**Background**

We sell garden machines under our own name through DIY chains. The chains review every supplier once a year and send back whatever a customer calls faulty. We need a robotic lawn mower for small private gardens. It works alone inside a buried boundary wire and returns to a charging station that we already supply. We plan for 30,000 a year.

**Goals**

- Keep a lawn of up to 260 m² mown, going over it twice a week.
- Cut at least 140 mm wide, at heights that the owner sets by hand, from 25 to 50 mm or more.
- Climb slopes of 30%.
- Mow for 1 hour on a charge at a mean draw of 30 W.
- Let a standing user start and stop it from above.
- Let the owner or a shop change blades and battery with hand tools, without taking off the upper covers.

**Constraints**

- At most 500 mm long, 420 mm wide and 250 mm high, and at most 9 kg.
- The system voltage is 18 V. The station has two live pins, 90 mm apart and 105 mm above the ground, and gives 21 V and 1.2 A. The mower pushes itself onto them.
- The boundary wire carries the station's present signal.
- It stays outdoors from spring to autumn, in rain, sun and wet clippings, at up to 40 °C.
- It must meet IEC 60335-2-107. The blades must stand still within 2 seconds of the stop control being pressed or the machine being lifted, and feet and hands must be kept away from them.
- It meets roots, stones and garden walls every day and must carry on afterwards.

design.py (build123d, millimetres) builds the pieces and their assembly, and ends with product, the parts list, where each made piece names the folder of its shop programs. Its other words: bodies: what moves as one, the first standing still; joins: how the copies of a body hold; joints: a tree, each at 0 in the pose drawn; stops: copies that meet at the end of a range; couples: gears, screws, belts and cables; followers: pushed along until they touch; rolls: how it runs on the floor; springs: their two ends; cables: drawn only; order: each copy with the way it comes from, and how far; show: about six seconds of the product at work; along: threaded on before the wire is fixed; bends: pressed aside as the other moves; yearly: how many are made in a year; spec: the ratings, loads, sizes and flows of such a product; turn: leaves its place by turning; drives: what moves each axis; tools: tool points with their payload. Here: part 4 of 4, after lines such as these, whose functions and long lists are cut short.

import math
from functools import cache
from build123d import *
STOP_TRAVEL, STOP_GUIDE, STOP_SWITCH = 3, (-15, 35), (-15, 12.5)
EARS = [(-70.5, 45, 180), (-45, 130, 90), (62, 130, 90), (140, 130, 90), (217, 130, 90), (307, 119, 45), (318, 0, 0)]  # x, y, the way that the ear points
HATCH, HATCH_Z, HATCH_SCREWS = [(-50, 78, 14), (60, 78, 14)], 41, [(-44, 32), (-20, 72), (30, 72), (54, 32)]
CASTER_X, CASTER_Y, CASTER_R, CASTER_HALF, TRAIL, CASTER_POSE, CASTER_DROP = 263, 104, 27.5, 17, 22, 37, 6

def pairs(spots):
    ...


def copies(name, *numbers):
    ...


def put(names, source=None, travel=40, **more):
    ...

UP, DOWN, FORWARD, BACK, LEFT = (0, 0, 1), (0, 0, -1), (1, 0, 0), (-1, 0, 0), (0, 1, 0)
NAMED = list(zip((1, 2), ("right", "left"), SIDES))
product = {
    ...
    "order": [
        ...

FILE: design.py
        put("Cup wiper-1", DOWN, 60), put("Height drum-1", UP, 90), put("Motor cup-1", UP, 110), put("Blade motor seal-1", UP, 120), put(["Blade motor-1", "Blade motor shaft-1"], UP, 120),
        put("Blade hub-1", DOWN), put("Hub end screw-1", DOWN), put("Hub set screw-1", FORWARD, 20), put("Blade shield-1", DOWN), put(copies("Blade motor screw", 4), DOWN),
        put("Drum cap-1", UP, 100), put("Drum ring-1", UP, 100), put("Detent spring-1", UP, 70), put(copies("Ring screw", 3), UP),
        put("Main board-1", UP, 60), put(copies("Main board screw", 4), UP), put("Front board-1", UP), put(copies("Front board screw", 3), UP),
        {"group": "cover", "steps": [put("Inner cover-1"), put(["Lead socket-1", "Charge lead socket-1"], DOWN), put(copies("Lead socket nut", 2), UP), *(put([f"Stop switch-{k}", f"Stop switch plunger-{k}"], UP) for k in (1, 2)),
                                     put(copies("Stop switch nut", 2), DOWN), put("Catch screw-1", UP), put("Dial seal-1", UP), put("Dial-1", UP), put("Dial coupling-1", DOWN), put("Dial screw-1", DOWN)]},
        put("Gasket-1", UP, 70), put("@cover", UP, 90), put(copies("Cover screw", len(pairs(EARS))), UP),
        *({"group": f"wheel {k}", "steps": [put(f"Wheel hub-{k}"), put(f"Drive wheel-{k}", (0, side, 0))]} for k, _, side in NAMED),  # in the mould
        *(put(name, (0, side, 0), 60) for k, _, side in NAMED for name in (f"@wheel {k}", f"Wheel washer-{k}", f"Wheel nut-{k}", f"Wheel cover-{k}")),
        put("Right guard-1", path=[[0, 4, 0], [0, 0, -70]]), put("Left guard-1", path=[[0, -4, 0], [0, 0, -70]]), put(copies("Guard screw", 2), (0, -1, 0)), put(copies("Guard screw", 3, 4), LEFT),
        {"group": "nose", "steps": [put("Nose-1"), put(copies("Charging contact", 2), BACK), put(copies("Contact screw", 2), BACK)]},
        {"group": "lid", "steps": [put("Lid-1"), put("Lid magnet-1", DOWN)]},
        {"group": "keypad cover", "steps": [put("Keypad cover-1"), put("Grommet-1", DOWN), put("Keypad seal-1", UP)]},
        {"group": "shell", "steps": [put("Top shell-1"), put("Trim-1", UP), put(copies("Trim screw", 4), DOWN), put("Key mat-1", UP), put("@nose", FORWARD), put(copies("Nose screw", 2), BACK, 20),
                                     put("Right panel-1", (0, -1, 0), 100), put("Left panel-1", LEFT, 100), put(copies("Panel screw", 6), DOWN, 20),
                                     put("Keypad board-1", DOWN), put(copies("Keypad board screw", 4), DOWN), put("@keypad cover", DOWN), put(copies("Keypad cover screw", 4), DOWN)]},
        put(copies("Stop spring", 2), UP), put("Stop button-1", UP, 60), put("@lid", UP), put(["Lead plug-1", "Charge lead plug-1"], UP),  # button and lid lie on the inner cover, and the shell closes over them
        put("@shell", UP, 200), put(copies("Shell screw", 6), DOWN, 20),
        put("Comb-1", DOWN, 70), put(copies("Comb screw", 4), DOWN, 20), put(copies("Bumper screw", 2), BACK, 20), put("Bumper screw-3", LEFT, 20), put("Bumper screw-4", (0, -1, 0), 20),
        {"group": "disc", "steps": [put("Cutting disc-1"), put(copies("Blade insert", 3), DOWN), put(copies("Blade", 3), DOWN), put(copies("Blade screw", 3), DOWN)]},
        put("@disc", DOWN), put("Clamp plate-1", DOWN), put(copies("Disc screw", 3), DOWN),
        {"group": "battery", "steps": [put("Battery-1"), put("Battery pad-1", UP)]},
        {"group": "hatch", "steps": [put("Battery hatch-1"), put("Hatch seal-1", UP)]},
        put("@battery", DOWN, 70), put("@hatch", DOWN), put(copies("Hatch screw", len(pairs(HATCH_SCREWS))), DOWN),
    ],
    "show": [
        {"move": {"lid": 80}, "seconds": 0.7}, {"move": {"dial": -80}, "seconds": 0.7}, {"move": {"lid": 0}, "seconds": 0.6},
        {"move": {"right caster.turn": -CASTER_POSE, "left caster.turn": -CASTER_POSE, "disc": -360}, "seconds": 0.6},
        {"move": {"roll": 500, "disc": -3240, **{f"{name} caster wheel": round(math.degrees(500 / CASTER_R)) for _, name, _ in NAMED}}, "seconds": 2.8, "steady": True},
        {"move": {"stop": STOP_TRAVEL, "disc": -3420}, "seconds": 0.4}, {"move": {"stop": 0}, "seconds": 0.2},
    ],
    "spec": {"size": [440, 384, 206], "grams": 8000, "volts": 18, "watts": 30, "run_hours": 1},
}
